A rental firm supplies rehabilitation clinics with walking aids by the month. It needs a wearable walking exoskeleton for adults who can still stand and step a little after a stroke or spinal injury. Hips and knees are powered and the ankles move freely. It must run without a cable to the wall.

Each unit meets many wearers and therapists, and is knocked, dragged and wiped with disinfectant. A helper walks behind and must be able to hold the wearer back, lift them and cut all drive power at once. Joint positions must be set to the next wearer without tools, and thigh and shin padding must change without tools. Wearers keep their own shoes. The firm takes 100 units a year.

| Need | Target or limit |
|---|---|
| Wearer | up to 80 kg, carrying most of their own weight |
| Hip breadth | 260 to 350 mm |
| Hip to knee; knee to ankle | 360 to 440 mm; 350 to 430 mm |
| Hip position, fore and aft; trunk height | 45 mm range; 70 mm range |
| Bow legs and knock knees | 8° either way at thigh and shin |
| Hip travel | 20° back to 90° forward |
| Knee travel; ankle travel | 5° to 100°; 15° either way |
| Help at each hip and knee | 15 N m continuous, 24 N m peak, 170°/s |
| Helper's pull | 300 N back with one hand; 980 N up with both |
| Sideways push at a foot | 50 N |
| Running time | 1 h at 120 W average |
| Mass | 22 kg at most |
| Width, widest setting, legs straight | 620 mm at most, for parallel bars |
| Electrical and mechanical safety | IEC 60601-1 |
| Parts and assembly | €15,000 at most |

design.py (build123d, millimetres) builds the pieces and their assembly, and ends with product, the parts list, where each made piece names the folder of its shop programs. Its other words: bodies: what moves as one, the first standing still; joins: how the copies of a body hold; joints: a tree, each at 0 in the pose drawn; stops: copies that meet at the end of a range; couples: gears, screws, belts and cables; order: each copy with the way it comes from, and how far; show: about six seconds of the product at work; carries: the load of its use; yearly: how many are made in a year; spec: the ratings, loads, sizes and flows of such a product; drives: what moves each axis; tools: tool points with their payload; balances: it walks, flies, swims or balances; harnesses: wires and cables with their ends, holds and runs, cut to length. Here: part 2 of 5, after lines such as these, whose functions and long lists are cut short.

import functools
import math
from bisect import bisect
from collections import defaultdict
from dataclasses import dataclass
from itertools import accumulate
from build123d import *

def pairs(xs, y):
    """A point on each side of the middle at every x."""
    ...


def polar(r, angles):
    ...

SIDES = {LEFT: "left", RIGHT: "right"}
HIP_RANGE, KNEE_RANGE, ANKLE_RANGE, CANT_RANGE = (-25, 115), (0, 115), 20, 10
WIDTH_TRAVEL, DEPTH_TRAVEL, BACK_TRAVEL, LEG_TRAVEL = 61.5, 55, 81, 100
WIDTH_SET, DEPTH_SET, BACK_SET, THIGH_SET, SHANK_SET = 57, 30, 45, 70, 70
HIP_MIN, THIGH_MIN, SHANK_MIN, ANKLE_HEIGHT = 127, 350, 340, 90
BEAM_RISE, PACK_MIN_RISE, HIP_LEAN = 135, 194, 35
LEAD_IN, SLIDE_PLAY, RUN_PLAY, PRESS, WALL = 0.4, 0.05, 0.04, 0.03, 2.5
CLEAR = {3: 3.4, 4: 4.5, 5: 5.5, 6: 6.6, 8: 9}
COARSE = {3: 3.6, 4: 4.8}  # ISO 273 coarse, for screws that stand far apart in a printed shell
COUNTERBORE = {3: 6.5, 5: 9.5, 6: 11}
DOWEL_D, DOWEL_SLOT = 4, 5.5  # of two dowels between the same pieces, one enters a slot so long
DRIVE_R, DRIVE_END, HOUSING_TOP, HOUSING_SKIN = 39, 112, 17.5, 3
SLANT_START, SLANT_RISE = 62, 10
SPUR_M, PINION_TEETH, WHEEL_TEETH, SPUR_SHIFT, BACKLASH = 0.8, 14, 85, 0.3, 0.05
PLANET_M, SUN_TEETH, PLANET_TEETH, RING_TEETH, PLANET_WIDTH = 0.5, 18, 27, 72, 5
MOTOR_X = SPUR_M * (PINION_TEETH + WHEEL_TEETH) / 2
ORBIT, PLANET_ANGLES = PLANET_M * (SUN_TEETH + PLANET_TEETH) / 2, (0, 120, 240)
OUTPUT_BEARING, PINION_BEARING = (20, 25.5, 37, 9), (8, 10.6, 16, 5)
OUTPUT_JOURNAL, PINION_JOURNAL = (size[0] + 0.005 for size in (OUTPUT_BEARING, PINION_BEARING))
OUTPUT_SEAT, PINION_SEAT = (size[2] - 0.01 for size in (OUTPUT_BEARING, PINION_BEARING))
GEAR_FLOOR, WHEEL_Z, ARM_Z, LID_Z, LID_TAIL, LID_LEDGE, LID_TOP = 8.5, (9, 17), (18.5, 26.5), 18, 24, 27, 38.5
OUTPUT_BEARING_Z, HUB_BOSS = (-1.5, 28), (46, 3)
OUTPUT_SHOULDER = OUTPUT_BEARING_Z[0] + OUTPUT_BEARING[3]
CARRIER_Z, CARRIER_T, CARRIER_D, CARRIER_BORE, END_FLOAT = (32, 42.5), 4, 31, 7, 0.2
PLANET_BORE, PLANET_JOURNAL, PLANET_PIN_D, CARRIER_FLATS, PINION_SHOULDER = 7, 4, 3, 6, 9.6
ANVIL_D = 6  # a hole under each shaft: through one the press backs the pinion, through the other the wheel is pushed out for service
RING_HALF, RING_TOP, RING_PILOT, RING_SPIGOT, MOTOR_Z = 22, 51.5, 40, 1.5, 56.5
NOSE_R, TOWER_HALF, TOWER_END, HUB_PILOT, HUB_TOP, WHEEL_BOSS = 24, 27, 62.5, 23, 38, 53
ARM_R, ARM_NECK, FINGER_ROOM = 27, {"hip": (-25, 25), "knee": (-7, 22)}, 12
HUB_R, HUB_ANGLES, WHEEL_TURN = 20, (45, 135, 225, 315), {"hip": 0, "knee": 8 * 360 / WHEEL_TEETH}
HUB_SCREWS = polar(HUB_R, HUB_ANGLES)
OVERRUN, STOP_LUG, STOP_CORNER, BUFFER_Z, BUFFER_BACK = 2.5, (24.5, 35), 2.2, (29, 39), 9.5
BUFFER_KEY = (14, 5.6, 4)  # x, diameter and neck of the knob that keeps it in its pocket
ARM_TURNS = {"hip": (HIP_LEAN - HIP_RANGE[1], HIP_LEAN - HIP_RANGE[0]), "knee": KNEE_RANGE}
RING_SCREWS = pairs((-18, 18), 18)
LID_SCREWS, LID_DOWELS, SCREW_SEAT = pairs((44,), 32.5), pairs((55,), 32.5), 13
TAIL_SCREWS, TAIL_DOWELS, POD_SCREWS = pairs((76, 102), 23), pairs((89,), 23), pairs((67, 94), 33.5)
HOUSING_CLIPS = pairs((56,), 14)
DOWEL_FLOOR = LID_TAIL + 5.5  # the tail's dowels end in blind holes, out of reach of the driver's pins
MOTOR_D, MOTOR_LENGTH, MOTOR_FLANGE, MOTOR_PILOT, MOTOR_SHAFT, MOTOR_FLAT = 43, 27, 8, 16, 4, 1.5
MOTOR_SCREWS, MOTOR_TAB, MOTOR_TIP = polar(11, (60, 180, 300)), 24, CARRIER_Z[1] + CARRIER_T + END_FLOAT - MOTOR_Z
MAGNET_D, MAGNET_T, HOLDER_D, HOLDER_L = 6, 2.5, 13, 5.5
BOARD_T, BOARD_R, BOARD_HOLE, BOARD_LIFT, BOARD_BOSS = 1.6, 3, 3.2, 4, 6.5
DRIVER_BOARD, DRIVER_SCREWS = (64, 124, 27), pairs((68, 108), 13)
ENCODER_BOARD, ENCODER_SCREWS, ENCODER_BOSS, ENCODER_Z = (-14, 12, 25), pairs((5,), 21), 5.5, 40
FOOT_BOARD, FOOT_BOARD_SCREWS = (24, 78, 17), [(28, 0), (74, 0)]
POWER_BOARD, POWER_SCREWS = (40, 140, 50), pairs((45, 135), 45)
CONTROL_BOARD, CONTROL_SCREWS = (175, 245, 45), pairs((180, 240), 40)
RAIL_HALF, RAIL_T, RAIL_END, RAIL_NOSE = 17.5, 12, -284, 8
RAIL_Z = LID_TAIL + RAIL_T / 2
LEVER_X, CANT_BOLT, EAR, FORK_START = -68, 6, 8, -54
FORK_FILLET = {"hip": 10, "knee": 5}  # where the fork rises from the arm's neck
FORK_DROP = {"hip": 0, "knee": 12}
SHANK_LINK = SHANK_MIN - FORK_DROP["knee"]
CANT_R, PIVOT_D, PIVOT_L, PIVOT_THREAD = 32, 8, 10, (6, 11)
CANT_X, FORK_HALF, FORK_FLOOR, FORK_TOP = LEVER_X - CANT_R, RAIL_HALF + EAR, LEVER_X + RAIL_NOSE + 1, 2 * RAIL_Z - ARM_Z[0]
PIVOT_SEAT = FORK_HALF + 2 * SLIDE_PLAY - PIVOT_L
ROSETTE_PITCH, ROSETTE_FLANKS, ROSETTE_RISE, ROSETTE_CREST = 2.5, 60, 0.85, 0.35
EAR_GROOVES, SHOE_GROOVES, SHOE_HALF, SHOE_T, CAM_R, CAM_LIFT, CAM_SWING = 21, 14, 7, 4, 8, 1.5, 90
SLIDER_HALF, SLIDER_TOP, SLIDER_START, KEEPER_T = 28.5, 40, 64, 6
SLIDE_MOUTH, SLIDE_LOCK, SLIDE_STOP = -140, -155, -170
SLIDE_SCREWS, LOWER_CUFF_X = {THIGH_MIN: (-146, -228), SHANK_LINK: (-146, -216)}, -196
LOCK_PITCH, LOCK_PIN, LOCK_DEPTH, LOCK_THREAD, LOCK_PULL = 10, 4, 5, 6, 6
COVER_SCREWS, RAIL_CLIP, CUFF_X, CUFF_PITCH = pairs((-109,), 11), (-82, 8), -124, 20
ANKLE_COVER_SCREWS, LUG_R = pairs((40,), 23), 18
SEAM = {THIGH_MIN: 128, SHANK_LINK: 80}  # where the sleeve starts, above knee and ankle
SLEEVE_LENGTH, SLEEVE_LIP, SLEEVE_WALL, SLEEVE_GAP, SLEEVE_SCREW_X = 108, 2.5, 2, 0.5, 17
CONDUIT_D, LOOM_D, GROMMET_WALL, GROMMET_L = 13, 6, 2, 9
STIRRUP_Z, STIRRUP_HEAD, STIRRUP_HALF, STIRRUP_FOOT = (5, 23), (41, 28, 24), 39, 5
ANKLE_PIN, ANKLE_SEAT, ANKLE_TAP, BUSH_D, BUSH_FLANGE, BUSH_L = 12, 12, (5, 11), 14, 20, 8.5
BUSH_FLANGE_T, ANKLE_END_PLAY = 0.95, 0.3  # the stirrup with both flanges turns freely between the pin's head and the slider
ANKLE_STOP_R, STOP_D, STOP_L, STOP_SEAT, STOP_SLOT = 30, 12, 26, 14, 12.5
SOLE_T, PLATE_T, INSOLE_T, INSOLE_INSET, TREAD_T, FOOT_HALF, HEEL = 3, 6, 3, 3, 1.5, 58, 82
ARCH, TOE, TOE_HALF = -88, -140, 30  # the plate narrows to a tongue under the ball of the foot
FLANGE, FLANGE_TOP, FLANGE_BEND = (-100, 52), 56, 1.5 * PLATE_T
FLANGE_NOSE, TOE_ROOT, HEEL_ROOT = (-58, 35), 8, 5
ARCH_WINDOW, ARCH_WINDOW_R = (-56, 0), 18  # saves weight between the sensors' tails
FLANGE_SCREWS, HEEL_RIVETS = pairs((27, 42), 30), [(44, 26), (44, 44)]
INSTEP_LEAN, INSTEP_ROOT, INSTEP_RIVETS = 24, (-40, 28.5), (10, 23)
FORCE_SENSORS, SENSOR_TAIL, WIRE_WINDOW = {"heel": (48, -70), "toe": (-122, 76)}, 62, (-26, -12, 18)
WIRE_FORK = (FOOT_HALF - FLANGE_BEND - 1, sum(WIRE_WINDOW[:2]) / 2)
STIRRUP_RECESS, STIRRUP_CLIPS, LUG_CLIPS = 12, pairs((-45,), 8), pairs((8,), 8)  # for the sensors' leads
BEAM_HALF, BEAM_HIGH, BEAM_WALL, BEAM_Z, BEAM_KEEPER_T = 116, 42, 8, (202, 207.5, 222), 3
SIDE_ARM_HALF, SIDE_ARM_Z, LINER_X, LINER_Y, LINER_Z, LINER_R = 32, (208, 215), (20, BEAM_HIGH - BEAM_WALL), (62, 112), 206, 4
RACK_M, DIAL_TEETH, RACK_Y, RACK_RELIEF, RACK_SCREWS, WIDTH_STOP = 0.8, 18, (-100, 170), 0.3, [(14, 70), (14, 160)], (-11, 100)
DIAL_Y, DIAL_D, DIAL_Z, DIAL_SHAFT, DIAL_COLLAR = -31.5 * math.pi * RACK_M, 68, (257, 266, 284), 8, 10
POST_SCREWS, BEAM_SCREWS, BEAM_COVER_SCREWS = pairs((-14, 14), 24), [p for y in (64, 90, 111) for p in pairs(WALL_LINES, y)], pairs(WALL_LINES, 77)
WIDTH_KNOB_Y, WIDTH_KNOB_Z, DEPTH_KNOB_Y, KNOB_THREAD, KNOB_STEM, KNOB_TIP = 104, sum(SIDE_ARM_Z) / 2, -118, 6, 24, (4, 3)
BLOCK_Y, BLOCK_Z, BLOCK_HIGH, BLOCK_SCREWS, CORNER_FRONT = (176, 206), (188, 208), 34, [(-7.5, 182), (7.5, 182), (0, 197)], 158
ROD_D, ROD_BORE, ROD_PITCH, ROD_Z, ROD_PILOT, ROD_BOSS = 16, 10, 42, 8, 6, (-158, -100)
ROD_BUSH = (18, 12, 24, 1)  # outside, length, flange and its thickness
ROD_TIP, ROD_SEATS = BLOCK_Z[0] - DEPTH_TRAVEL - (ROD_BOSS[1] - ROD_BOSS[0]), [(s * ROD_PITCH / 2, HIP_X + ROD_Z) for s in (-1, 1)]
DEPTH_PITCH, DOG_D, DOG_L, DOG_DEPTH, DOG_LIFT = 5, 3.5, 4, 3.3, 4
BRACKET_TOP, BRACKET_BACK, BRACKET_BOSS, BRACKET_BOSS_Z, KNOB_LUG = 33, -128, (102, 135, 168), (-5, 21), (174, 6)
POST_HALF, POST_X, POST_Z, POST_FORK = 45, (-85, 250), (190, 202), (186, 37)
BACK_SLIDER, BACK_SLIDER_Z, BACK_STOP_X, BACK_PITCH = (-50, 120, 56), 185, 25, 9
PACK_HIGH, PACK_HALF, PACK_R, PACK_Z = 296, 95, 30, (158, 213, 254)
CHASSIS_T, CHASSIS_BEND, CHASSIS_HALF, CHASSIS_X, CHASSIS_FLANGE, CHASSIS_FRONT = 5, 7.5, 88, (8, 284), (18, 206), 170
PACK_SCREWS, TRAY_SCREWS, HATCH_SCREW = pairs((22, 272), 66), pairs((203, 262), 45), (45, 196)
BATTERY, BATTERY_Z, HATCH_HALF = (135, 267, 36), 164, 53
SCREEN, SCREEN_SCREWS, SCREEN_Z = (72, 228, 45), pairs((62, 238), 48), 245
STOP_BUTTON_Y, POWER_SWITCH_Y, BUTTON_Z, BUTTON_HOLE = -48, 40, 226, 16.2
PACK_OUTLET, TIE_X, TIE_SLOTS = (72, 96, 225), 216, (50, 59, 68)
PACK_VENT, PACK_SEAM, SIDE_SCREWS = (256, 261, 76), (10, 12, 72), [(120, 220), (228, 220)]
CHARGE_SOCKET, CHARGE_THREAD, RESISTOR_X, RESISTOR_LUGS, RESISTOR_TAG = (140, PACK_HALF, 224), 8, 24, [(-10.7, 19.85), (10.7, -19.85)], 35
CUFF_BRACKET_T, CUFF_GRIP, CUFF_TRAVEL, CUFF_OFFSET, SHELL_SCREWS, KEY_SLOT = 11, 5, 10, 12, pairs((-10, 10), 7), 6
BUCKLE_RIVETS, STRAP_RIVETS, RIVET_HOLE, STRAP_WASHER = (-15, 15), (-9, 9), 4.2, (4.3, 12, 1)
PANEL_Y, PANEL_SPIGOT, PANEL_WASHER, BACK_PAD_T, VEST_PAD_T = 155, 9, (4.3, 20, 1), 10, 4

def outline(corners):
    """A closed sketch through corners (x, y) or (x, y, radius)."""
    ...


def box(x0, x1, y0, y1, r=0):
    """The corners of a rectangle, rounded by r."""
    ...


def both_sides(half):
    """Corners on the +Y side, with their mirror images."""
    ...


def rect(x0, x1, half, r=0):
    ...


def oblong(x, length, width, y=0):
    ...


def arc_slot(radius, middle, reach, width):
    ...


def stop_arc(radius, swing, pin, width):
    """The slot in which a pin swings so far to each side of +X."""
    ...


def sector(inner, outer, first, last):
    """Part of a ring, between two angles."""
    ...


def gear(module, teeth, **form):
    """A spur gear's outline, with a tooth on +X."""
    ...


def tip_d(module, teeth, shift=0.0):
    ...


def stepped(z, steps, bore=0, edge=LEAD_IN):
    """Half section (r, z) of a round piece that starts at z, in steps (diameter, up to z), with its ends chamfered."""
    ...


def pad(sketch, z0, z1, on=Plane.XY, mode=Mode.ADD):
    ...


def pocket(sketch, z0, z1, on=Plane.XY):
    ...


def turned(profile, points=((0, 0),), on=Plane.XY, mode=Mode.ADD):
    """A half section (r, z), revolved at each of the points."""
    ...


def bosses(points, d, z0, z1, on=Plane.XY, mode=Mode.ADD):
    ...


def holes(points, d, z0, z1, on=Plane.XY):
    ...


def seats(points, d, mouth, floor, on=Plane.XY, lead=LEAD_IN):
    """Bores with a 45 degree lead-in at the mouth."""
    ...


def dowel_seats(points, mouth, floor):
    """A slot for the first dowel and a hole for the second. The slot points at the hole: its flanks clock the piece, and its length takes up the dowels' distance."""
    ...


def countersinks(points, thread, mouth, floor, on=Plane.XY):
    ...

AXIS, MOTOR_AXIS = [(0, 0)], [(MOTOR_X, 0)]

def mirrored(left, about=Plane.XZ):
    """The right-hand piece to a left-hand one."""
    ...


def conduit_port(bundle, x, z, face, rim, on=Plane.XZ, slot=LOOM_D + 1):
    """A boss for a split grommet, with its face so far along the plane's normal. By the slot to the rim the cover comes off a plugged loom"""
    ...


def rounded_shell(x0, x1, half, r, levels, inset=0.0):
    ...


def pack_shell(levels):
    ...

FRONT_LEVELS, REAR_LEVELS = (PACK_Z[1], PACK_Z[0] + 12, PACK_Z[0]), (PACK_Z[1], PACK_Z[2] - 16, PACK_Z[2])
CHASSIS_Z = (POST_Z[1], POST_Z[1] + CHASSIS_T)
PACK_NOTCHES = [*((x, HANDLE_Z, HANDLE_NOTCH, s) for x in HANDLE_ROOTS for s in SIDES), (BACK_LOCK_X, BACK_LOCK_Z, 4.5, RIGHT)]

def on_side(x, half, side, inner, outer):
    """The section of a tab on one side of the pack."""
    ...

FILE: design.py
@functools.cache
def make_pack_front():
    with BuildPart() as shell:
        pack_shell(FRONT_LEVELS)
        bosses(PACK_SCREWS, 11, PACK_Z[0] + 1, CHASSIS_Z[0])
        # Spigots pass through the back panel, so that the screws clamp no cloth
        bosses(PACK_SCREWS, PANEL_SPIGOT, PANEL_Y, PACK_Z[0] + 1)
        holes(PACK_SCREWS, COARSE[4], PANEL_Y, CHASSIS_Z[0])
        # Openings for the back slider, the battery, the handles and the back lock
        pocket(rect(-1, 10, BACK_SLIDER[2] + 0.5), BACK_SLIDER_Z - 0.5, PACK_Z[1])
        pocket(rect(BATTERY[1], PACK_HIGH + 1, HATCH_HALF), PACK_Z[0] - 1, CHASSIS_Z[1])
        for x, z, r, s in PACK_NOTCHES:
            pocket(outline(box(x - r, x + r, z - r, PACK_Z[2], r)), *sorted((-s * CHASSIS_HALF, -s * (PACK_HALF + 1))), Plane.XZ)
        # Saddles for the conduits' grommets, and tabs for the side screws
        bore = CONDUIT_D + 2 * GROMMET_WALL
        for s in SIDES:
            pad(on_side(PACK_OUTLET[0], bore / 2 - 0.2, s, CHASSIS_HALF + 0.4, PACK_HALF - 0.2), CHASSIS_Z[1] + 1, PACK_OUTLET[2] - 4.5)
            for x, z in SIDE_SCREWS:
                pad(on_side(x, 5, s, CHASSIS_HALF + 0.4, PACK_HALF - 1), CHASSIS_Z[1] + 1, PACK_Z[1])
                pad(on_side(x, 5, s, CHASSIS_HALF + 0.4, PACK_HALF - WALL), PACK_Z[1], z + 5)
        holes([PACK_OUTLET[::2]], bore, -PACK_HALF, PACK_HALF, Plane.XZ)
        holes(SIDE_SCREWS, 4, -PACK_HALF, PACK_HALF, Plane.XZ)
    return shell.part


@functools.cache
def make_battery_cover():
    with BuildPart() as cover:
        pack_shell(FRONT_LEVELS)
        pad(rect(BATTERY[1] + 0.3, PACK_HIGH + 1, HATCH_HALF - 0.3), PACK_Z[0] - 1, CHASSIS_Z[1] - 0.3, mode=Mode.INTERSECT)
        # Ribs keep the battery down
        for y in (-32, 32):
            pad(outline(box(BATTERY[1] + 0.1, PACK_HIGH - 1, y - 1.5, y + 1.5)), BATTERY_Z + 8, CHASSIS_Z[0] - 4)
        holes([(s * HATCH_SCREW[0], HATCH_SCREW[1]) for s in SIDES], CLEAR[3], PACK_HIGH - 5, PACK_HIGH + 1, Plane.YZ)
    return cover.part


@functools.cache
def make_pack_rear():
    with BuildPart() as shell:
        pack_shell(REAR_LEVELS)
        # The vent runs on as a groove, round the corners and down the sides; a seam answers it across the foot
        with BuildPart(mode=Mode.SUBTRACT):
            low, high, back = *PACK_VENT[:2], PACK_Z[2] + 1
            pad(outline([(low, back), (high, back), (high, 231, 18), (100, 233.5), (100, 235), (low, 235, 14)]), -PACK_HALF - 1, PACK_HALF + 1, Plane.XZ)
            pad(rect(*PACK_SEAM), SCREEN_Z, back)
            add(rounded_shell(0, PACK_HIGH, PACK_HALF, PACK_R, REAR_LEVELS, 1), mode=Mode.SUBTRACT)
        bosses(PACK_SCREWS, 11, CHASSIS_Z[1], PACK_Z[2] - 1.5)
        holes(PACK_SCREWS, 5, CHASSIS_Z[1], CHASSIS_Z[1] + 12)
        bosses(SCREEN_SCREWS, 8, SCREEN_Z + BOARD_T, PACK_Z[2] - 1)
        holes(SCREEN_SCREWS, 4, SCREEN_Z, PACK_Z[2] - 2)
        pocket(rect(*SCREEN, 2), SCREEN_Z, PACK_Z[2] + 1)
        # Vents under the top and in the bottom
        pocket(rect(PACK_VENT[0] + 0.5, PACK_VENT[1] - 0.5, PACK_VENT[2], 2), SCREEN_Z, PACK_Z[2] + 1)
        for y in range(-40, 41, 10):
            pocket(outline(box(y - 1.5, y + 1.5, 219, 236, 1.5)), -1, 5, Plane.YZ)
        holes([(STOP_BUTTON_Y, BUTTON_Z), (POWER_SWITCH_Y, BUTTON_Z)], BUTTON_HOLE, PACK_HIGH - 5, PACK_HIGH + 1, Plane.YZ)
        holes(SIDE_SCREWS, CLEAR[3], -PACK_HALF - 1, PACK_HALF + 1, Plane.XZ)
        holes([CHARGE_SOCKET[::2]], CHARGE_THREAD + 0.2, -PACK_HALF - 1, -CHASSIS_HALF, Plane.XZ)
        for s in SIDES:
            conduit_port(CONDUIT_D, -s * PACK_OUTLET[0], PACK_OUTLET[2], PACK_OUTLET[1], PACK_Z[1], Plane((0, 0, 0), (-s, 0, 0), (0, s, 0)), CONDUIT_D + 2 * GROMMET_WALL + 0.2)
        # Tongues fill the front shell's notches
        for x, z, r, s in PACK_NOTCHES:
            pad(on_side(x, r - 0.5, s, PACK_HALF - WALL + 0.2, PACK_HALF - 0.3), z + r, PACK_Z[1] + 1)
    return shell.part


@functools.cache
def make_battery_tray():
    """Guides of the battery"""
    low, high, half = BATTERY
    with BuildPart() as tray:
        pad(rect(low - 3, high - 20, half + 3, 2), BATTERY_Z - 2.5, CHASSIS_Z[0])
        pad(rect(low + 10, PACK_HIGH - WALL, HATCH_HALF - 2), HATCH_SCREW[1] - 6, CHASSIS_Z[0])
        pocket(rect(0, POST_X[1] + BEAM_RISE - PACK_MIN_RISE + 3, HATCH_HALF), POST_Z[0] - 1, CHASSIS_Z[0])
        pocket(rect(low, PACK_HIGH, half + 0.3), BATTERY_Z - 0.3, CHASSIS_Z[0])
        pocket(rect(low + 15, high - 40, half - 12, 8), PACK_Z[0], BATTERY_Z)
        holes(TRAY_SCREWS, 4, CHASSIS_Z[0] - 7, CHASSIS_Z[0])
        holes([(s * HATCH_SCREW[0], HATCH_SCREW[1]) for s in SIDES], 4, PACK_HIGH - WALL - 8, PACK_HIGH, Plane.YZ)
    return tray.part


# ================================================================ drive module
def drive_outline():
    return outline(both_sides([(-DRIVE_R, DRIVE_R, DRIVE_R), (DRIVE_END, DRIVE_R, 8)]))


@functools.cache
def make_drive_housing():
    cavity = tip_d(SPUR_M, WHEEL_TEETH) + 1.2
    with BuildPart() as housing:
        pad(drive_outline(), 0, HOUSING_TOP)
        bosses(AXIS, HUB_BOSS[0], -HUB_BOSS[1], 0)
        # Rooms for wheel and pinion, and pockets that save weight
        holes(AXIS, cavity, GEAR_FLOOR, HOUSING_TOP)
        holes(MOTOR_AXIS, PINION_BEARING[2] + 6, GEAR_FLOOR, HOUSING_TOP)
        pocket(rect(64, DRIVE_END - 6, 15, 6), SLANT_RISE + 1.5, HOUSING_TOP)
        pocket(arc_slot(29, 180, 128, 10), HOUSING_SKIN, GEAR_FLOOR)
        for s in SIDES:
            pocket(oblong(50, 30, 9, s * 21.5), HOUSING_SKIN, HOUSING_TOP)
        # Bearing seats, relieved under the inner rings
        for point, seat, (_, ring, outside, _), floor in ((AXIS, OUTPUT_SEAT, OUTPUT_BEARING, OUTPUT_BEARING_Z[0]), (MOTOR_AXIS, PINION_SEAT, PINION_BEARING, GEAR_FLOOR - PINION_BEARING[3])):
            seats(point, seat, GEAR_FLOOR, floor)
            holes(point, round((ring + outside) / 2), floor - 0.5, GEAR_FLOOR)
        for points, thread in ((LID_SCREWS + TAIL_SCREWS, 5), (POD_SCREWS, 3)):
            holes(points, CLEAR[thread], 0, HOUSING_TOP)
            holes(points, COUNTERBORE[thread], 0, SCREW_SEAT)
        seats(LID_DOWELS, DOWEL_D, HOUSING_TOP, WHEEL_Z[0] - 0.6)
        holes(AXIS + MOTOR_AXIS, ANVIL_D, -HUB_BOSS[1], GEAR_FLOOR)
        holes(HOUSING_CLIPS, 3, 0, HOUSING_TOP)
        # The inner face falls away toward the rail
        pocket(outline([(SLANT_START, 0), (DRIVE_END, 0), (DRIVE_END, SLANT_RISE)]), -DRIVE_R, DRIVE_R, Plane.XZ)
    return housing.part


@functools.cache
def make_gear_shield():
    """Lies over the spur pair: it keeps the grease in, and fingers and cloth out."""
    with BuildPart() as shield:
        pad(drive_outline(), HOUSING_TOP, LID_Z)
        for points, d in ((AXIS, WHEEL_BOSS + 0.6), (MOTOR_AXIS, 14.6), (LID_SCREWS + TAIL_SCREWS, CLEAR[5]), (POD_SCREWS, CLEAR[3]), (LID_DOWELS, CLEAR[4])):
            holes(points, d, HOUSING_TOP, LID_Z)
        pocket(rect(64, DRIVE_END - 6, 15, 6), HOUSING_TOP, LID_Z)
    return shield.part


def buffer_plan(corners):
    """The outline of a buffer or of its pocket on the +Y side, with the key behind it."""
    (x, d, neck), y = BUFFER_KEY, sum(STOP_LUG) / 2
    with BuildSketch() as plan:
        add([outline(corners), outline(box(BUFFER_BACK - 1, x, y - neck / 2, y + neck / 2))])
        with Locations((x, y)):
            Circle(d / 2)
    return plan.sketch


def lid_plan(end, corner):
    """The lid beside the arm; its flanks keep 12 from the neck of a knee that lies on its stop, short of the 25 that a finger needs."""
    (ux, uy), = polar(1, [180 - KNEE_RANGE[1] - OVERRUN])
    tip, heel = ((FINGER_ROOM - ARM_NECK["knee"][0] + y * ux) / uy for y in (0, DRIVE_R))
    return outline([(tip, 0), *both_sides([(heel, DRIVE_R, 6), (end, DRIVE_R, corner)])])


@functools.cache
def make_drive_lid():
    ring_screws, wing = [(MOTOR_X + x, y) for x, y in RING_SCREWS], STOP_LUG[1]
    bed = buffer_plan([(-5, NOSE_R), (BUFFER_BACK, NOSE_R, STOP_CORNER), (BUFFER_BACK, DRIVE_R), (-5, DRIVE_R)])
    with BuildPart() as lid:
        pad(lid_plan(DRIVE_END, 8), LID_Z, LID_TAIL)
        pad(lid_plan(TOWER_END, 0), LID_TAIL, LID_LEDGE)
        holes(AXIS, 2 * ARM_R + 2, LID_Z, LID_LEDGE)
        # The output arm swings under the nose; a wing on each side carries a buffer, and is the hard stop
        pad(outline(both_sides([(-NOSE_R, NOSE_R, NOSE_R), (TOWER_END, NOSE_R)])), LID_LEDGE, LID_TOP)
        pad(outline(both_sides([(0, wing), (22, wing, 10), (38, TOWER_HALF, 10), (TOWER_END, TOWER_HALF, 3)])), LID_LEDGE, LID_TOP)
        fillet([e for e in lid.edges().filter_by(Axis.Z) if math.dist((e.center().X, abs(e.center().Y)), (0, NOSE_R)) < 0.01], STOP_CORNER)
        pocket(bed, BUFFER_Z[0], LID_TOP)
        pocket(bed, -LID_TOP, -BUFFER_Z[0], Plane(Rot(X=180)))
        bosses(ENCODER_SCREWS, ENCODER_BOSS, LID_TOP, ENCODER_Z)
        # Bearing seats, deep enough that the screws can't pinch the bearings; the ring gear's pilot, and rooms for planets and carrier
        seats(AXIS, OUTPUT_SEAT, LID_LEDGE, OUTPUT_BEARING_Z[1] + OUTPUT_BEARING[3] + END_FLOAT)
        holes(AXIS, round(sum(OUTPUT_BEARING[1:3]) / 2), LID_LEDGE, LID_TOP)
        seats(MOTOR_AXIS, PINION_SEAT, LID_Z, LID_Z + PINION_BEARING[3] + END_FLOAT)
        holes(MOTOR_AXIS, 13, LID_Z, LID_TOP)
        seats(MOTOR_AXIS, RING_PILOT, LID_TOP, LID_TOP - RING_SPIGOT - END_FLOAT)
        holes(MOTOR_AXIS, 2 * ORBIT + tip_d(PLANET_M, PLANET_TEETH) + 1, CARRIER_Z[0] + CARRIER_T - 0.5, LID_TOP)
        holes(MOTOR_AXIS, CARRIER_D + 2, CARRIER_Z[0] - 0.5, LID_TOP)
        holes(LID_SCREWS, 5, LID_Z, LID_LEDGE)
        holes(ring_screws + ENCODER_SCREWS, 3, LID_Z, ENCODER_Z)
        holes(TAIL_SCREWS, CLEAR[5], LID_Z, LID_TAIL)
        holes(POD_SCREWS, CLEAR[3], LID_Z, LID_TAIL)
        dowel_seats(LID_DOWELS, LID_Z, LID_LEDGE - 1)
        holes(LID_DOWELS[1:], DOWEL_D, LID_Z, LID_LEDGE)
        seats(TAIL_DOWELS, DOWEL_D, LID_Z, LID_TAIL)
        pocket(rect(72, DRIVE_END - 8, 13, 6), LID_Z, LID_TAIL)
    return lid.part


WHEEL_PROFILE = stepped(OUTPUT_BEARING_Z[0], [(OUTPUT_JOURNAL, OUTPUT_SHOULDER), (HUB_PILOT, WHEEL_Z[0]), (tip_d(SPUR_M, WHEEL_TEETH, -SPUR_SHIFT), WHEEL_Z[1]),
                                              (WHEEL_BOSS, ARM_Z[0]), (HUB_PILOT - RUN_PLAY, OUTPUT_BEARING_Z[1]), (OUTPUT_JOURNAL, HUB_TOP)])
WHEEL_HOLLOW, WHEEL_RECESS = (14, 29), (23.5, 30, 5)
WEB_HOLE, WEB_HOLES = 8, polar(17.5, [a + s * 28 for a in HUB_ANGLES for s in SIDES])  # they save weight
PINION_PROFILE = stepped(GEAR_FLOOR - PINION_BEARING[3], [(PINION_JOURNAL, GEAR_FLOOR), (PINION_SHOULDER, WHEEL_Z[0]), (tip_d(SPUR_M, PINION_TEETH, SPUR_SHIFT), HOUSING_TOP),
                                                         (PINION_SHOULDER, LID_Z), (PINION_JOURNAL, CARRIER_Z[0]), (CARRIER_BORE + PRESS, CARRIER_Z[0] + CARRIER_T)], edge=0.3)
CARRIER_PROFILE = stepped(0, [(CARRIER_D, CARRIER_T)], CARRIER_FLATS, 0.3)
HOLDER_PROFILE = stepped(-HOLDER_L, [(HOLDER_D - 0.1, 0)])
PLANET_PIN_PROFILE = stepped(0, [(PLANET_PIN_D + PRESS, CARRIER_T), (PLANET_JOURNAL - RUN_PLAY, CARRIER_T + PLANET_WIDTH + 0.3), (5.5, CARRIER_T + PLANET_WIDTH + 1.2)], edge=0.3)
SUN_LENGTH = CARRIER_Z[1] - CARRIER_Z[0] - CARRIER_T - END_FLOAT
STAGE_SUN_PROFILE = stepped(0, [(tip_d(PLANET_M, SUN_TEETH), SUN_LENGTH), (CARRIER_BORE + PRESS, SUN_LENGTH + CARRIER_T)], edge=0.3)
MOTOR_SUN_PROFILE = stepped(0, [(tip_d(PLANET_M, SUN_TEETH), SUN_LENGTH)], 2 * MOTOR_FLAT, 0.3)
PLANET_PROFILE = stepped(0, [(tip_d(PLANET_M, PLANET_TEETH), PLANET_WIDTH)], PLANET_BORE, 0.3)
RING_FORM = dict(thinner=-BACKLASH, tip=1.25, root=0.85)


def cut_teeth(module, teeth, z0, z1, shift=0.0):
    """Takes the gaps between the teeth out of a turned blank."""
    with BuildSketch() as gaps:
        Circle(tip_d(module, teeth, shift) / 2 + 1)
        add(gear(module, teeth, shift=shift, tip=1.1), mode=Mode.SUBTRACT)
    pocket(gaps.sketch, z0, z1)


def between_flats(across=CARRIER_FLATS):
    return rect(-CARRIER_BORE, CARRIER_BORE, across / 2)


def cut_flats(z):
    """The two flats by which a carrier drives its shaft's end."""
    with BuildSketch() as flats:
        Circle(CARRIER_BORE - 1)
        add(between_flats(), mode=Mode.SUBTRACT)
    pocket(flats.sketch, z, z + CARRIER_T)


def carrier_bore():
    with BuildSketch() as bore:
        Circle(CARRIER_BORE / 2)
        add(between_flats(CARRIER_FLATS + RUN_PLAY), mode=Mode.INTERSECT)
    return bore.sketch


@functools.cache
def make_output_wheel():
    with BuildPart() as wheel:
        turned(WHEEL_PROFILE)
        holes(AXIS, WHEEL_HOLLOW[0], OUTPUT_BEARING_Z[0], WHEEL_HOLLOW[1])
        turned(box(*WHEEL_RECESS[:2], WHEEL_Z[0], WHEEL_Z[0] + WHEEL_RECESS[2]), mode=Mode.SUBTRACT)
        holes(WEB_HOLES, WEB_HOLE, WHEEL_Z[0], ARM_Z[0])
        holes(AXIS, HOLDER_D, HUB_TOP - HOLDER_L, HUB_TOP)
        holes(HUB_SCREWS, 5, WHEEL_Z[0], ARM_Z[0])
        cut_teeth(SPUR_M, WHEEL_TEETH, *WHEEL_Z, -SPUR_SHIFT)
    return wheel.part


@functools.cache
def make_magnet_holder():
    """Keeps the encoder's magnet off the wheel's steel, which would short its field."""
    with BuildPart() as holder:
        turned(HOLDER_PROFILE)
        holes(AXIS, MAGNET_D + 0.1, -MAGNET_T, 0)
    return holder.part


@functools.cache
def make_stop_buffer():
    """Polyurethane of 95 Shore A, 12 long on 105 mm2, free to bulge at the top and outside. The drive's peak puts 9 MPa on it.
    It takes the rotor's blow with 2.6 of squeeze, 13 MPa and about 42 N m; what is left goes into the lid's metal."""
    inner, outer = STOP_LUG
    lean = math.tan(math.radians(2 * OVERRUN))
    with BuildPart() as buffer:
        pad(buffer_plan([(-inner * lean, inner), (BUFFER_BACK, inner, STOP_CORNER), (BUFFER_BACK, outer), (-outer * lean, outer)]), *BUFFER_Z)
    return buffer.part


@functools.cache
def make_pinion():
    with BuildPart() as pinion:
        turned(PINION_PROFILE)
        cut_teeth(SPUR_M, PINION_TEETH, WHEEL_Z[0], HOUSING_TOP, SPUR_SHIFT)
        cut_flats(CARRIER_Z[0])
    return pinion.part


@functools.cache
def make_carrier():
    with BuildPart() as carrier:
        turned(CARRIER_PROFILE)
        pocket(carrier_bore(), 0, CARRIER_T)
        seats(polar(ORBIT, PLANET_ANGLES), PLANET_PIN_D, CARRIER_T, 0, lead=0.2)
    return carrier.part


@functools.cache
def make_planet_pin():
    with BuildPart() as pin:
        turned(PLANET_PIN_PROFILE)
    return pin.part


@functools.cache
def make_planet():
    with BuildPart() as planet:
        turned(PLANET_PROFILE)
        cut_teeth(PLANET_M, PLANET_TEETH, 0, PLANET_WIDTH)
    return planet.part


@functools.cache
def make_stage_sun():
    with BuildPart() as sun:
        turned(STAGE_SUN_PROFILE)
        cut_flats(SUN_LENGTH)
        cut_teeth(PLANET_M, SUN_TEETH, 0, SUN_LENGTH)
    return sun.part


def flatted(play=0.0):
    """The section of the motor's shaft at its flat."""
    with BuildSketch() as section:
        Circle((MOTOR_SHAFT - play) / 2)
        add(rect(MOTOR_FLAT - play / 2, MOTOR_SHAFT, MOTOR_SHAFT), mode=Mode.SUBTRACT)
    return section.sketch


@functools.cache
def make_motor_sun():
    with BuildPart() as sun:
        turned(MOTOR_SUN_PROFILE)
        pocket(flatted(), 0, SUN_LENGTH)
        cut_teeth(PLANET_M, SUN_TEETH, 0, SUN_LENGTH)
    return sun.part


@functools.cache
def make_ring_gear(broached=True):
    """One ring for both stages, with a spigot into the lid and one into the motor plate."""
    low, high = LID_TOP - RING_SPIGOT, RING_TOP + RING_SPIGOT - 0.1
    with BuildPart() as ring:
        pad(rect(-RING_HALF, RING_HALF, RING_HALF, 4), LID_TOP, RING_TOP)
        turned(stepped(low, [(RING_PILOT - RUN_PLAY, high)], edge=0.3))
        holes(RING_SCREWS, CLEAR[3], LID_TOP, RING_TOP)
        if broached:
            pocket(gear(PLANET_M, RING_TEETH, **RING_FORM), low, high)
        else:
            holes(AXIS, PLANET_M * (RING_TEETH - 2), low, high)
    return ring.part


@functools.cache
def make_motor_plate():
    floor = RING_TOP + RING_SPIGOT
    with BuildPart() as plate:
        pad(rect(-RING_HALF - 1, RING_HALF + 1, RING_HALF + 1, 5), RING_TOP, MOTOR_Z)
        seats(AXIS, RING_PILOT, RING_TOP, floor)
        seats(AXIS, MOTOR_PILOT, MOTOR_Z, MOTOR_Z - 1.5, lead=0.3)
        holes(AXIS, 12, floor, MOTOR_Z)
        holes(RING_SCREWS, CLEAR[3], RING_TOP, MOTOR_Z)
        countersinks(MOTOR_SCREWS, 3, floor, MOTOR_Z)
    return plate.part


def rosette_roots(count):
    """The root lines of so many radial grooves; the origin is the pivot, on the pitch plane."""
    slope = math.radians(ROSETTE_PITCH) / 4 / math.tan(math.radians(ROSETTE_FLANKS / 2))
    angles = [(k - (count - 1) / 2) * ROSETTE_PITCH for k in range(count)]
    return [[Vector(*polar(r, [a])[0], -r * slope) for r in (CANT_R - SHOE_HALF - 2, CANT_R + SHOE_HALF + 12)] for a in angles]


def cut_rosette(count, on):
    flanks = polar(2, (90 - ROSETTE_FLANKS / 2, 90 + ROSETTE_FLANKS / 2))
    for start, end in rosette_roots(count):
        way = end - start
        pocket(outline([(0, 0), *flanks]), 0, way.length, Plane(on.location * Plane(start, Vector(0, 0, 1).cross(way), way).location))


EAR_ROSETTE, SHOE_ROSETTE = Plane((CANT_X, FORK_HALF + ROSETTE_RISE, RAIL_Z), (1, 0, 0), (0, 1, 0)), Plane((-CANT_R, 0, 0))
EAR_END = CANT_X - EAR


def ear_outline():
    half = FORK_TOP - RAIL_Z
    return Pos(0, RAIL_Z) * outline(both_sides([(2 * DRIVE_R, half), (LEVER_X - 10, half, 20), (EAR_END, EAR - 1, EAR)]))


def cant_slot():
    return Pos(CANT_X, RAIL_Z) * stop_arc(CANT_R, CANT_RANGE, CANT_BOLT, CANT_BOLT + 0.2)

@functools.cache
def output_arm(kind, eared=True, toothed=True):
    """Bolted to the wheel; its fork carries the rail, and the two faces of its lug give the joint's range. The origin is the rail's."""
    land, hub, (rear, front) = FORK_HALF + ROSETTE_RISE + ROSETTE_CREST, Plane((FORK_DROP[kind], 0, 0)), ARM_NECK[kind]
    plan = [(FORK_DROP[kind], front), (FORK_START + 5, front, 6), (FORK_START - 4, land, 4), (EAR_END, land),
            (EAR_END, -land), (FORK_START - 5, -land, 4), (FORK_START + 3, rear, 6), (FORK_DROP[kind], rear)]
    root = sector(*STOP_LUG, 90 - ARM_TURNS[kind][0] + OVERRUN, 270 - ARM_TURNS[kind][1] - OVERRUN)
    with BuildSketch() as lug:
        add(root)
        fillet(lug.vertices().sort_by_distance((0, 0, 0))[:2], STOP_CORNER)
    with BuildSketch() as plate:
        add([outline(plan), hub * root])
        with Locations(hub.origin):
            Circle(ARM_R)
        at_radius = lambda r: [v for v in plate.vertices() if abs((Vector(v) - hub.origin).length - r) < 0.01 and v.X < hub.origin.X]
        fillet(at_radius(ARM_R) + [v for v in at_radius(STOP_LUG[1]) if abs(v.Y - front) < 0.01], 8)
    with BuildPart() as arm:
        pad(plate.sketch, ARM_Z[0], FORK_TOP)
        pocket(outline(box(FORK_START, 2 * DRIVE_R, ARM_Z[1], 2 * FORK_TOP, FORK_FILLET[kind])), -DRIVE_R, DRIVE_R, Plane.XZ)
        pad(lug.sketch, ARM_Z[1], BUFFER_Z[1], hub)
        pocket(rect(EAR_END - 10, FORK_FLOOR, RAIL_HALF - SLIDE_PLAY + RUN_PLAY / 2, 4.2), ARM_Z[0], FORK_TOP)
        seats(AXIS, HUB_PILOT, *ARM_Z, hub)
        countersinks(polar(HUB_R, [a + WHEEL_TURN[kind] for a in HUB_ANGLES]), 5, ARM_Z[1], ARM_Z[0], hub)
        if eared:
            pad(ear_outline(), -DRIVE_R, DRIVE_R, Plane.XZ, Mode.INTERSECT)
            pocket(outline(box(EAR_END, LEVER_X - SHOE_HALF, FORK_HALF, DRIVE_R)), ARM_Z[0], FORK_TOP)
            pocket(outline(box(EAR_END, FORK_START, -DRIVE_R, -FORK_HALF)), ARM_Z[0], FORK_TOP)
            pocket(cant_slot(), -land, land, Plane.XZ)
            for s in SIDES:
                seats([(CANT_X, RAIL_Z)], PIVOT_D, s * FORK_HALF, 0, Plane.XZ)
        if toothed:
            cut_rosette(EAR_GROOVES, EAR_ROSETTE)
    return arm.part


def make_hip_output_arm_left():
    return output_arm("hip")


@functools.cache
def make_hip_output_arm_right():
    return mirrored(make_hip_output_arm_left())


def make_knee_output_arm_left():
    return output_arm("knee")


@functools.cache
def make_knee_output_arm_right():
    return mirrored(make_knee_output_arm_left())


@functools.cache
def make_cant_shoe(toothed=True):
    """The lever presses its teeth into the ear's. 45 N m on the link push it out with 0.8 kN of the lever's 4, without any friction."""
    with BuildPart() as shoe:
        pad(rect(-SHOE_HALF, SHOE_HALF, SHOE_HALF, 1), -SHOE_T, ROSETTE_CREST)
        holes(AXIS, CANT_BOLT + 0.1, -SHOE_T, ROSETTE_CREST)
        if toothed:
            cut_rosette(SHOE_GROOVES, SHOE_ROSETTE)
    return shoe.part


def bare_board(size, screws):
    with BuildPart() as board:
        pad(rect(*size, BOARD_R), 0, BOARD_T)
        holes(screws, BOARD_HOLE, 0, BOARD_T)
    return board.part


@functools.cache
def make_driver_board():
    return bare_board(DRIVER_BOARD, DRIVER_SCREWS)


@functools.cache
def make_encoder_board():
    return bare_board(ENCODER_BOARD, ENCODER_SCREWS)


@functools.cache
def make_foot_board():
    return bare_board(FOOT_BOARD, FOOT_BOARD_SCREWS)


@functools.cache
def make_power_board():
    return bare_board(POWER_BOARD, POWER_SCREWS)


@functools.cache
def make_controller_board():
    return bare_board(CONTROL_BOARD, CONTROL_SCREWS)


# ================================================================ legs
def slide_holes(link):
    """Screw places in a slider's walls, from the link's lower joint."""
    return pairs([link + x for x in SLIDE_SCREWS[link]], TAIL_SCREWS[0][1])


@functools.cache
def make_rail():
    """The same in thigh and shank, turned over for the right leg; z = 0 is its middle."""
    half, face = RAIL_HALF - SLIDE_PLAY, RAIL_T / 2 - SLIDE_PLAY
    with BuildPart() as rail:
        pad(rect(RAIL_END, LEVER_X + RAIL_NOSE, half, 4.5), -face, face)
        holes([(LEVER_X, 0)], CANT_BOLT + 0.1, -half, half, Plane.XZ)
        holes([(CANT_X, 0)], PIVOT_THREAD[0], -half, half, Plane.XZ)
        for s in SIDES:
            seats([(CANT_X, 0)], PIVOT_D, s * half, s * PIVOT_SEAT, Plane.XZ, 0.3)
        # A window, the stop slot, and lock holes in the rear edge
        pocket(oblong((CUFF_X + SLIDE_STOP) / 2, 28, 16), -face, face)
        pocket(oblong(SLIDE_STOP - LEG_TRAVEL / 2, LEG_TRAVEL + DOWEL_D, 16), -face, face)
        seats([(SLIDE_LOCK - k, 0) for k in range(0, LEG_TRAVEL + 1, LOCK_PITCH)], LOCK_PIN + 0.1, half, half - LOCK_DEPTH - 1, Plane.XZ)
        countersinks(COVER_SCREWS, 3, face, 0)
        countersinks(COVER_SCREWS, 3, -face, 0)
        holes(pairs((CUFF_X,), CUFF_PITCH / 2), 5, -face, face)
        # The shank's cable is clipped to the inner face and passes under the cover
        holes([RAIL_CLIP], 3, -face, face)
        pocket(oblong(RAIL_CLIP[0] - 20, 26, 7), -face, face)
    return rail.part


def slider_features(link, start, board):
    """The rail's channel with a window above the board, and the holes for keeper, sleeve, lock and gib screw."""
    pocket(rect(start, link, RAIL_HALF, 5.5), LID_TAIL, LID_TAIL + RAIL_T)
    pocket(rect(board[1] + 6, link + SLIDE_MOUTH - 14, 11, 6), LID_TAIL, SLIDER_TOP)
    holes(slide_holes(link), 4, LID_TAIL, SLIDER_TOP)
    holes(sleeve_screws(link), CLEAR[3], LID_TAIL, SLIDER_TOP)
    holes([(link + SLIDE_LOCK, RAIL_Z)], LOCK_THREAD, -SLIDER_HALF, SLIDER_HALF, Plane.XZ)


def sleeve_screws(link):
    return pairs((SEAM[link] + SLEEVE_SCREW_X,), TAIL_SCREWS[0][1])


def board_bosses(points, floor, top):
    bosses(points, BOARD_BOSS, top, top + BOARD_LIFT)
    holes(points, 3, floor, top + BOARD_LIFT)


@functools.cache
def make_thigh_slider():
    with BuildPart() as slider:
        pad(rect(SLIDER_START, THIGH_MIN + SLIDE_MOUTH, SLIDER_HALF, 3), LID_TAIL, SLIDER_TOP)
        slider_features(THIGH_MIN, 0, DRIVER_BOARD)
        holes(TAIL_SCREWS, 5, LID_TAIL, SLIDER_TOP)
        dowel_seats(TAIL_DOWELS, LID_TAIL, DOWEL_FLOOR)
        board_bosses(DRIVER_SCREWS, LID_TAIL, SLIDER_TOP)
    return slider.part


@functools.cache
def make_shank_slider():
    with BuildPart() as slider:
        pad(outline(both_sides([(-LUG_R, LUG_R - 3, 16), (30, SLIDER_HALF, 30), (SHANK_LINK + SLIDE_MOUTH, SLIDER_HALF, 3)])), LID_TAIL, SLIDER_TOP)
        slider_features(SHANK_LINK, SHANK_LINK + RAIL_END - 2, FOOT_BOARD)
        seats(AXIS, ANKLE_PIN, LID_TAIL, LID_TAIL + ANKLE_SEAT)
        countersinks(AXIS, ANKLE_TAP[0], SLIDER_TOP, LID_TAIL)
        seats([(ANKLE_STOP_R, 0)], STOP_D, LID_TAIL, LID_TAIL + STOP_SEAT)
        countersinks(ANKLE_COVER_SCREWS, 3, LID_TAIL, SLIDER_TOP)
        holes(LUG_CLIPS, 3, LID_TAIL, SLIDER_TOP)
        board_bosses(FOOT_BOARD_SCREWS, LID_TAIL, SLIDER_TOP)
    return slider.part


def keeper(link, start):
    """Shuts a slider's channel, and carries the stop pin."""
    face = LID_TAIL - KEEPER_T
    pad(rect(start, link + SLIDE_MOUTH, SLIDER_HALF, 3), face, LID_TAIL)
    countersinks(slide_holes(link), 4, face, LID_TAIL)
    countersinks(sleeve_screws(link), 3, face, LID_TAIL)
    seats([(link + SLIDE_STOP, 0)], DOWEL_D, face, LID_TAIL)


@functools.cache
def make_thigh_keeper():
    with BuildPart() as plate:
        keeper(THIGH_MIN, DRIVE_END + 1)
        holes(pairs((THIGH_MIN + LOWER_CUFF_X,), CUFF_PITCH / 2), 5, LID_Z, LID_TAIL)
        pocket(rect(DRIVE_END + 10, DRIVE_END + 32, 13, 6), LID_Z, LID_TAIL)
    return plate.part


@functools.cache
def make_shank_keeper():
    with BuildPart() as plate:
        keeper(SHANK_LINK, 47)
        pocket(rect(56, SHANK_LINK + SLIDE_STOP - 12, 13, 6), LID_Z + 2, LID_TAIL)
    return plate.part


@functools.cache
def make_cuff_bracket():
    """Carries the shell on four tapped holes, and is clamped to the link through its slot, so that the cuff is set fore and aft."""
    reach = CUFF_PITCH / 2 + CUFF_TRAVEL
    with BuildPart() as bracket:
        pad(rect(-15, 15, reach + 8, 4), -CUFF_BRACKET_T, 0)
        for r, floor in ((CLEAR[5] / 2, 0), (COUNTERBORE[5] / 2, -CUFF_GRIP)):
            pocket(rect(-r, r, reach + r, r), -CUFF_BRACKET_T, floor)
        holes([(x, y - CUFF_OFFSET) for x, y in SHELL_SCREWS], 4, -CUFF_BRACKET_T, 0)
    return bracket.part


# ================================================================ ankle and foot
STIRRUP_SCREWS = [(z - ANKLE_HEIGHT, y) for z, y in FLANGE_SCREWS]


@functools.cache
def make_stirrup():
    inner, outer = STIRRUP_Z
    bottom, sill = STIRRUP_FOOT - ANKLE_HEIGHT, SOLE_T + PLATE_T - ANKLE_HEIGHT
    with BuildPart() as stirrup:
        pad(outline(both_sides([(bottom, STIRRUP_HALF, 8), (-36, STIRRUP_HALF, 30), STIRRUP_HEAD])), inner, outer)
        seats(AXIS, BUSH_D, outer, inner + 5)
        seats(AXIS, BUSH_D, inner, outer - 5)
        pocket(stop_arc(ANKLE_STOP_R, ANKLE_RANGE, STOP_D + PRESS, STOP_SLOT), LID_TAIL + STOP_SEAT - STOP_L - 1, outer)
        holes(STIRRUP_SCREWS, 5, inner, outer)
        # Pockets toward the shoe save weight
        for s in SIDES:
            pocket(oblong(0, 30, 13, s * 20), inner, outer - HOUSING_SKIN)
        # The sensors' wires lie in a recess and pass through to the sole
        pocket(rect(sill, -20, 24, 4.5), STIRRUP_RECESS, outer)
        holes(STIRRUP_CLIPS, 3, inner, STIRRUP_RECESS)
        pocket(rect(sill, sill + 26, 24, 4.5), inner, outer)
    return stirrup.part


# The bore closes by 0.06 as the bush is pressed in
BUSH_PROFILE = stepped(-BUSH_L, [(BUSH_D + 0.06, 0), (BUSH_FLANGE, BUSH_FLANGE_T)], ANKLE_PIN + 0.1, 0.3)
ANKLE_GRIP = STIRRUP_Z[1] - STIRRUP_Z[0] + 2 * BUSH_FLANGE_T + ANKLE_END_PLAY
ANKLE_PIN_PROFILE = stepped(STIRRUP_Z[0] - 4, [(BUSH_FLANGE, LID_TAIL - ANKLE_GRIP), (ANKLE_PIN - RUN_PLAY, LID_TAIL + ANKLE_SEAT)])
ANKLE_PIN_FLATS = 17
STOP_PIN_PROFILE = stepped(0, [(STOP_D + PRESS, STOP_L)])


@functools.cache
def make_stop_pin():
    """Ends the ankle's range; it is pressed down to the floor of its seat."""
    with BuildPart() as pin:
        turned(STOP_PIN_PROFILE)
    return pin.part


@functools.cache
def make_ankle_bush():
    with BuildPart() as bush:
        turned(BUSH_PROFILE)
    return bush.part


@functools.cache
def make_ankle_pin():
    """The end of its shank sits deep in the slider, where a screw from outside draws it home"""
    with BuildPart() as pin:
        turned(ANKLE_PIN_PROFILE)
        holes(AXIS, ANKLE_TAP[0], LID_TAIL + ANKLE_SEAT - ANKLE_TAP[1], SLIDER_TOP)
        pad(rect(-BUSH_FLANGE, BUSH_FLANGE, ANKLE_PIN_FLATS / 2), 0, SLIDER_TOP, mode=Mode.INTERSECT)
    return pin.part


def channel(half, floor, top, t, r):
    """The section of a sheet with two flanges bent up at an inner radius r; half and floor are outside."""
    up = math.copysign(t, top - floor)
    return outline([(-half, top), (-half, floor, r + t), (half, floor, r + t), (half, top), (half - t, top), (half - t, floor + up, r), (t - half, floor + up, r), (t - half, top)])


FOOT_BASE = FOOT_HALF - FLANGE_BEND


def sole_plan(half):
    """Corners on the +X side, from toe to heel, with their mirror images."""
    return [*half, *((-c[0], *c[1:]) for c in reversed(half))]


FOOT_PLAN = sole_plan([(TOE_HALF, TOE, 20), (FOOT_BASE - TOE_ROOT, FLANGE[0], TOE_ROOT), *((FOOT_BASE, y) for y in FLANGE),
                       (FOOT_BASE - HEEL_ROOT, FLANGE[1], HEEL_ROOT), (FOOT_BASE - HEEL_ROOT, HEEL, 24)])
INSOLE_PLAN = sole_plan([(TOE_HALF - INSOLE_INSET, TOE + INSOLE_INSET, 20), (FOOT_BASE - INSOLE_INSET, ARCH, 30), (FOOT_BASE - INSOLE_INSET, HEEL - 10, 28)])
ARCH_WINDOW_PLAN = box(-ARCH_WINDOW_R, ARCH_WINDOW_R, *ARCH_WINDOW, ARCH_WINDOW_R)
FLANGE_EDGE = [(FLANGE[1], FLANGE_TOP, 8), (FLANGE_NOSE[0], FLANGE_TOP, 8), (FLANGE[0], FLANGE_NOSE[1], 8)]
INSTEP = Plane((0, *INSTEP_ROOT), (1, 0, 0), (0, -math.cos(math.radians(INSTEP_LEAN)), -math.sin(math.radians(INSTEP_LEAN))))
ANCHOR_RIVETS = [tuple(INSTEP.origin + INSTEP.y_dir * s)[1:] for s in INSTEP_RIVETS]


@functools.cache
def make_foot_plate():
    outside = FOOT_HALF + PLATE_T
    with BuildPart() as plate:
        pad(channel(outside, SOLE_T, FLANGE_TOP, PLATE_T, FLANGE_BEND), -FLANGE[1], -FLANGE[0], Plane.XZ)
        pad(outline([*((y, 0) for y in FLANGE), *FLANGE_EDGE]), -outside, outside, Plane.YZ, Mode.INTERSECT)
        pad(outline(FOOT_PLAN), SOLE_T, SOLE_T + PLATE_T)
        pocket(outline(ARCH_WINDOW_PLAN), SOLE_T, SOLE_T + PLATE_T)
        holes(HEEL_RIVETS + ANCHOR_RIVETS, RIVET_HOLE, -outside, outside, Plane.YZ)
        for s in SIDES:
            pocket(outline(box(*sorted((s * FOOT_BASE, s * (outside + 1))), *WIRE_WINDOW[:2])), 0, WIRE_WINDOW[2])
            countersinks([(y, z) for z, y in FLANGE_SCREWS], 5, s * FOOT_HALF, s * outside, Plane.YZ)
    return plate.part


@functools.cache
def make_outsole():
    with BuildPart() as sole:
        pad(outline(FOOT_PLAN), 0, SOLE_T)
    return sole.part


def lead_way(sensor):
    """A sensor's leads on the left foot, from the end of its tail to the fork."""
    y, turn = FORCE_SENSORS[sensor]
    (x0, y0), (x1, y1) = (polar(r, [turn])[0] for r in (SENSOR_TAIL, (WIRE_FORK[1] - y) / math.sin(math.radians(turn)) - 4))
    return [(x0, y + y0), (x1, y + y1), (x1 + 8, WIRE_FORK[1]), WIRE_FORK]


@functools.cache
def make_insole():
    """Lies on the force sensors, with channels for their leads; turned over for the right foot"""
    with BuildPart() as sole:
        pad(outline(INSOLE_PLAN), -INSOLE_T / 2, INSOLE_T / 2)
        with BuildSketch() as channels:
            for sensor in FORCE_SENSORS:
                points = [Vector(p) for p in lead_way(sensor)]
                points[0] -= (points[1] - points[0]).normalized() * 6
                for a, b in zip(points, points[1:]):
                    SlotCenterPoint((a + b) / 2, b, 9)
        pocket(channels.sketch, -INSOLE_T, INSOLE_T)
    return sole.part


@functools.cache
def make_tread():
    """Covers the insole's channels, so that the shoe touches no lead"""
    with BuildPart() as tread:
        pad(outline(INSOLE_PLAN), 0, TREAD_T)
    return tread.part


# ================================================================ pelvic frame
def leaned(points):
    """Points of the hip drive, seen with the pelvis upright."""
    return [(*tuple(Vector(p[0], p[1]).rotate(Axis.Z, -HIP_LEAN))[:2], *p[2:]) for p in points]


ROD_RISES = (BEAM_RISE - ROD_PITCH / 2, BEAM_RISE + ROD_PITCH / 2)


@functools.cache
def make_hip_bracket_left():
    """Carries the hip drive, and slides on the depth rods"""
    (low, step, high), back, front = BRACKET_BOSS, ROD_BOSS[0] + ROD_BUSH[3], ROD_BOSS[1] - ROD_BUSH[3]
    tail = leaned([(DRIVE_END + 4, -SLIDER_HALF, 10), (SLIDER_START, -SLIDER_HALF, 3), (SLIDER_START, SLIDER_HALF, 3), (DRIVE_END + 2, SLIDER_HALF, 6)])
    lug = [(x, DEPTH_KNOB_Y - y, r) for x, y, r in both_sides([(high, KNOB_LUG[1], 4.2), (*KNOB_LUG, 1.5)])]
    with BuildPart() as bracket:
        pad(outline([*tail, (step, front), (step, BRACKET_BACK), (low, BRACKET_BACK), (low, BRACKET_BACK + 24, 8)]), LID_TAIL, BRACKET_TOP)
        pad(outline(box(low, step, BRACKET_BACK, front)), BRACKET_BOSS_Z[0], LID_TAIL)
        pad(outline([(low, front), (low, back), (high, back), *lug, (high, front)]), *BRACKET_BOSS_Z)
        pocket(outline(box(BEAM_RISE - 8, BEAM_RISE + 8, back + 10, front - 10, 6)), BRACKET_BOSS_Z[0], BRACKET_BOSS_Z[1] - 6)
        seats([(x, ROD_Z) for x in ROD_RISES], ROD_BUSH[0], -back, -front, Plane.XZ)
        holes([(DEPTH_KNOB_Y, ROD_Z)], KNOB_THREAD, ROD_RISES[1], KNOB_LUG[0], Plane.YZ)
        holes(leaned(TAIL_SCREWS), 5, LID_TAIL, BRACKET_TOP)
        dowel_seats(leaned(TAIL_DOWELS), LID_TAIL, DOWEL_FLOOR)
        board_bosses(leaned(DRIVER_SCREWS), LID_TAIL + 4, BRACKET_TOP)
    return bracket.part


@functools.cache
def make_hip_bracket_right():
    return mirrored(make_hip_bracket_left())


# Pressed through the corner block; its end is the side arm's pilot
ROD_END = BLOCK_Z[1] + ROD_PILOT
ROD_PROFILE = stepped(ROD_TIP, [(ROD_D - RUN_PLAY, BLOCK_Z[0]), (ROD_D + PRESS, BLOCK_Z[1]), (ROD_D - RUN_PLAY, ROD_END)], ROD_BORE)
ROD_TAP = (12, 19)
INDEX_HOLES = [DEPTH_SET - setting - DEPTH_KNOB_Y for setting in range(0, DEPTH_TRAVEL + 1, DEPTH_PITCH)]
INDEX_D = DOG_D + 0.1


@functools.cache
def make_depth_rod():
    with BuildPart() as rod:
        turned(ROD_PROFILE)
    return rod.part


@functools.cache
def make_index_rod():
    """The upper depth rod, with the lock holes and the stop screw's thread. A pin of the press's jig clocks it by its first hole."""
    with BuildPart() as rod:
        add(make_depth_rod())
        holes(AXIS, ROD_TAP[0], ROD_TIP, ROD_TIP + ROD_TAP[1])
        holes([(0, z) for z in INDEX_HOLES], INDEX_D, 0, ROD_D, Plane.YZ)
    return rod.part


BLOCK_CLIP = (0, 196)


@functools.cache
def make_corner_block():
    """Joins a side arm to the depth rods."""
    with BuildPart() as block:
        pad(outline(box(-BLOCK_HIGH, BLOCK_HIGH, *BLOCK_Y, 3)), *BLOCK_Z)
        seats(ROD_SEATS, ROD_D, *BLOCK_Z)
        holes(BLOCK_SCREWS, 6, *BLOCK_Z)
        holes([BLOCK_CLIP], 4, -BLOCK_Y[0] - 12, -BLOCK_Y[0], Plane.XZ)
    return block.part


WIDTH_STOPS = [(s * WIDTH_STOP[0], s * WIDTH_STOP[1]) for s in SIDES]


@functools.cache
def make_beam():
    front, floor, back = BEAM_Z
    with BuildPart() as beam:
        pad(rect(-BEAM_HIGH, BEAM_HIGH, BEAM_HALF, 3), front, back)
        pocket(rect(-LINER_X[1], LINER_X[1], BEAM_HALF + 1), floor, back)
        for sx, sy in pairs((1, -1), 1):
            pocket(outline([(sx * x, sy * y, r) for x, y, r in box(LINER_X[0] - LINER_R, LINER_X[1], *LINER_Y, LINER_R)]), LINER_Z, back)
        seats([(0, DIAL_Y)], DIAL_SHAFT, floor, front)
        seats(WIDTH_STOPS, DOWEL_D, floor, front)
        countersinks(POST_SCREWS, 6, floor, front)
        holes(BEAM_SCREWS, 4, front, back)
        holes(BEAM_COVER_SCREWS, CLEAR[4], front, back)
        holes([(s * WIDTH_KNOB_Y, WIDTH_KNOB_Z) for s in SIDES], KNOB_THREAD, LINER_X[1], BEAM_HIGH, Plane.YZ)
    return beam.part


LINER_HALF = (LINER_Y[1] - LINER_Y[0]) / 2 - SLIDE_PLAY


@functools.cache
def make_liner(rounded=True):
    """Lies in a recess of the beam, under the keeper; a clamp knob's tip passes through it. y = 0 is its middle."""
    with BuildPart() as liner:
        pad(rect(*LINER_X, LINER_HALF), LINER_Z, BEAM_Z[2])
        if rounded:
            fillet(liner.edges().filter_by(Axis.Z).group_by(Axis.X)[-1], LINER_R)
        pocket(rect(0, SIDE_ARM_HALF + SLIDE_PLAY, BEAM_HALF), SIDE_ARM_Z[0] - SLIDE_PLAY, SIDE_ARM_Z[1] + SLIDE_PLAY)
        holes([(s * (WIDTH_KNOB_Y - sum(LINER_Y) / 2), WIDTH_KNOB_Z) for s in SIDES], CLEAR[KNOB_TIP[0]], *LINER_X, Plane.YZ)
    return liner.part


SIDE_ARM_START = WIDTH_SET + 1


@functools.cache
def make_side_arm():
    """The left one; the right one is the same, turned end for end."""
    with BuildPart() as arm:
        pad(outline(box(-SIDE_ARM_HALF, SIDE_ARM_HALF, SIDE_ARM_START, BLOCK_Y[1], 2)), *SIDE_ARM_Z)
        # Slots for the stop pin and the dial's shaft
        for (x, y), long, wide in ((WIDTH_STOP, DOWEL_D, 7), ((0, -DIAL_Y), DIAL_COLLAR + 2, DIAL_COLLAR + 1)):
            pocket(outline(box(x - wide / 2, x + wide / 2, y + WIDTH_SET - WIDTH_TRAVEL - long / 2, y + WIDTH_SET + long / 2, wide / 2)), *SIDE_ARM_Z)
        holes(RACK_SCREWS, 4, *SIDE_ARM_Z)
        countersinks(BLOCK_SCREWS, 6, *SIDE_ARM_Z[::-1])
        seats(ROD_SEATS, ROD_D, *SIDE_ARM_Z)
    return arm.part


@functools.cache
def make_beam_keeper():
    """Screwed down along both edges, beside the liners."""
    levels = (BEAM_Z[2], BEAM_Z[2] + BEAM_KEEPER_T)
    with BuildPart() as plate:
        pad(rect(-BEAM_HIGH - 1, BEAM_HIGH + 1, BEAM_HALF, 3), *levels)
        pocket(rect(-26, 26, 52, 10), *levels)
        for points, d in ((BEAM_SCREWS, CLEAR[4]), (BEAM_COVER_SCREWS, CLEAR[4]), ([(0, DIAL_Y)], DIAL_SHAFT)):
            holes(points, d, *levels)
    return plate.part


RACK_GAPS = [k * math.pi * RACK_M for k in range(-38, 59)]
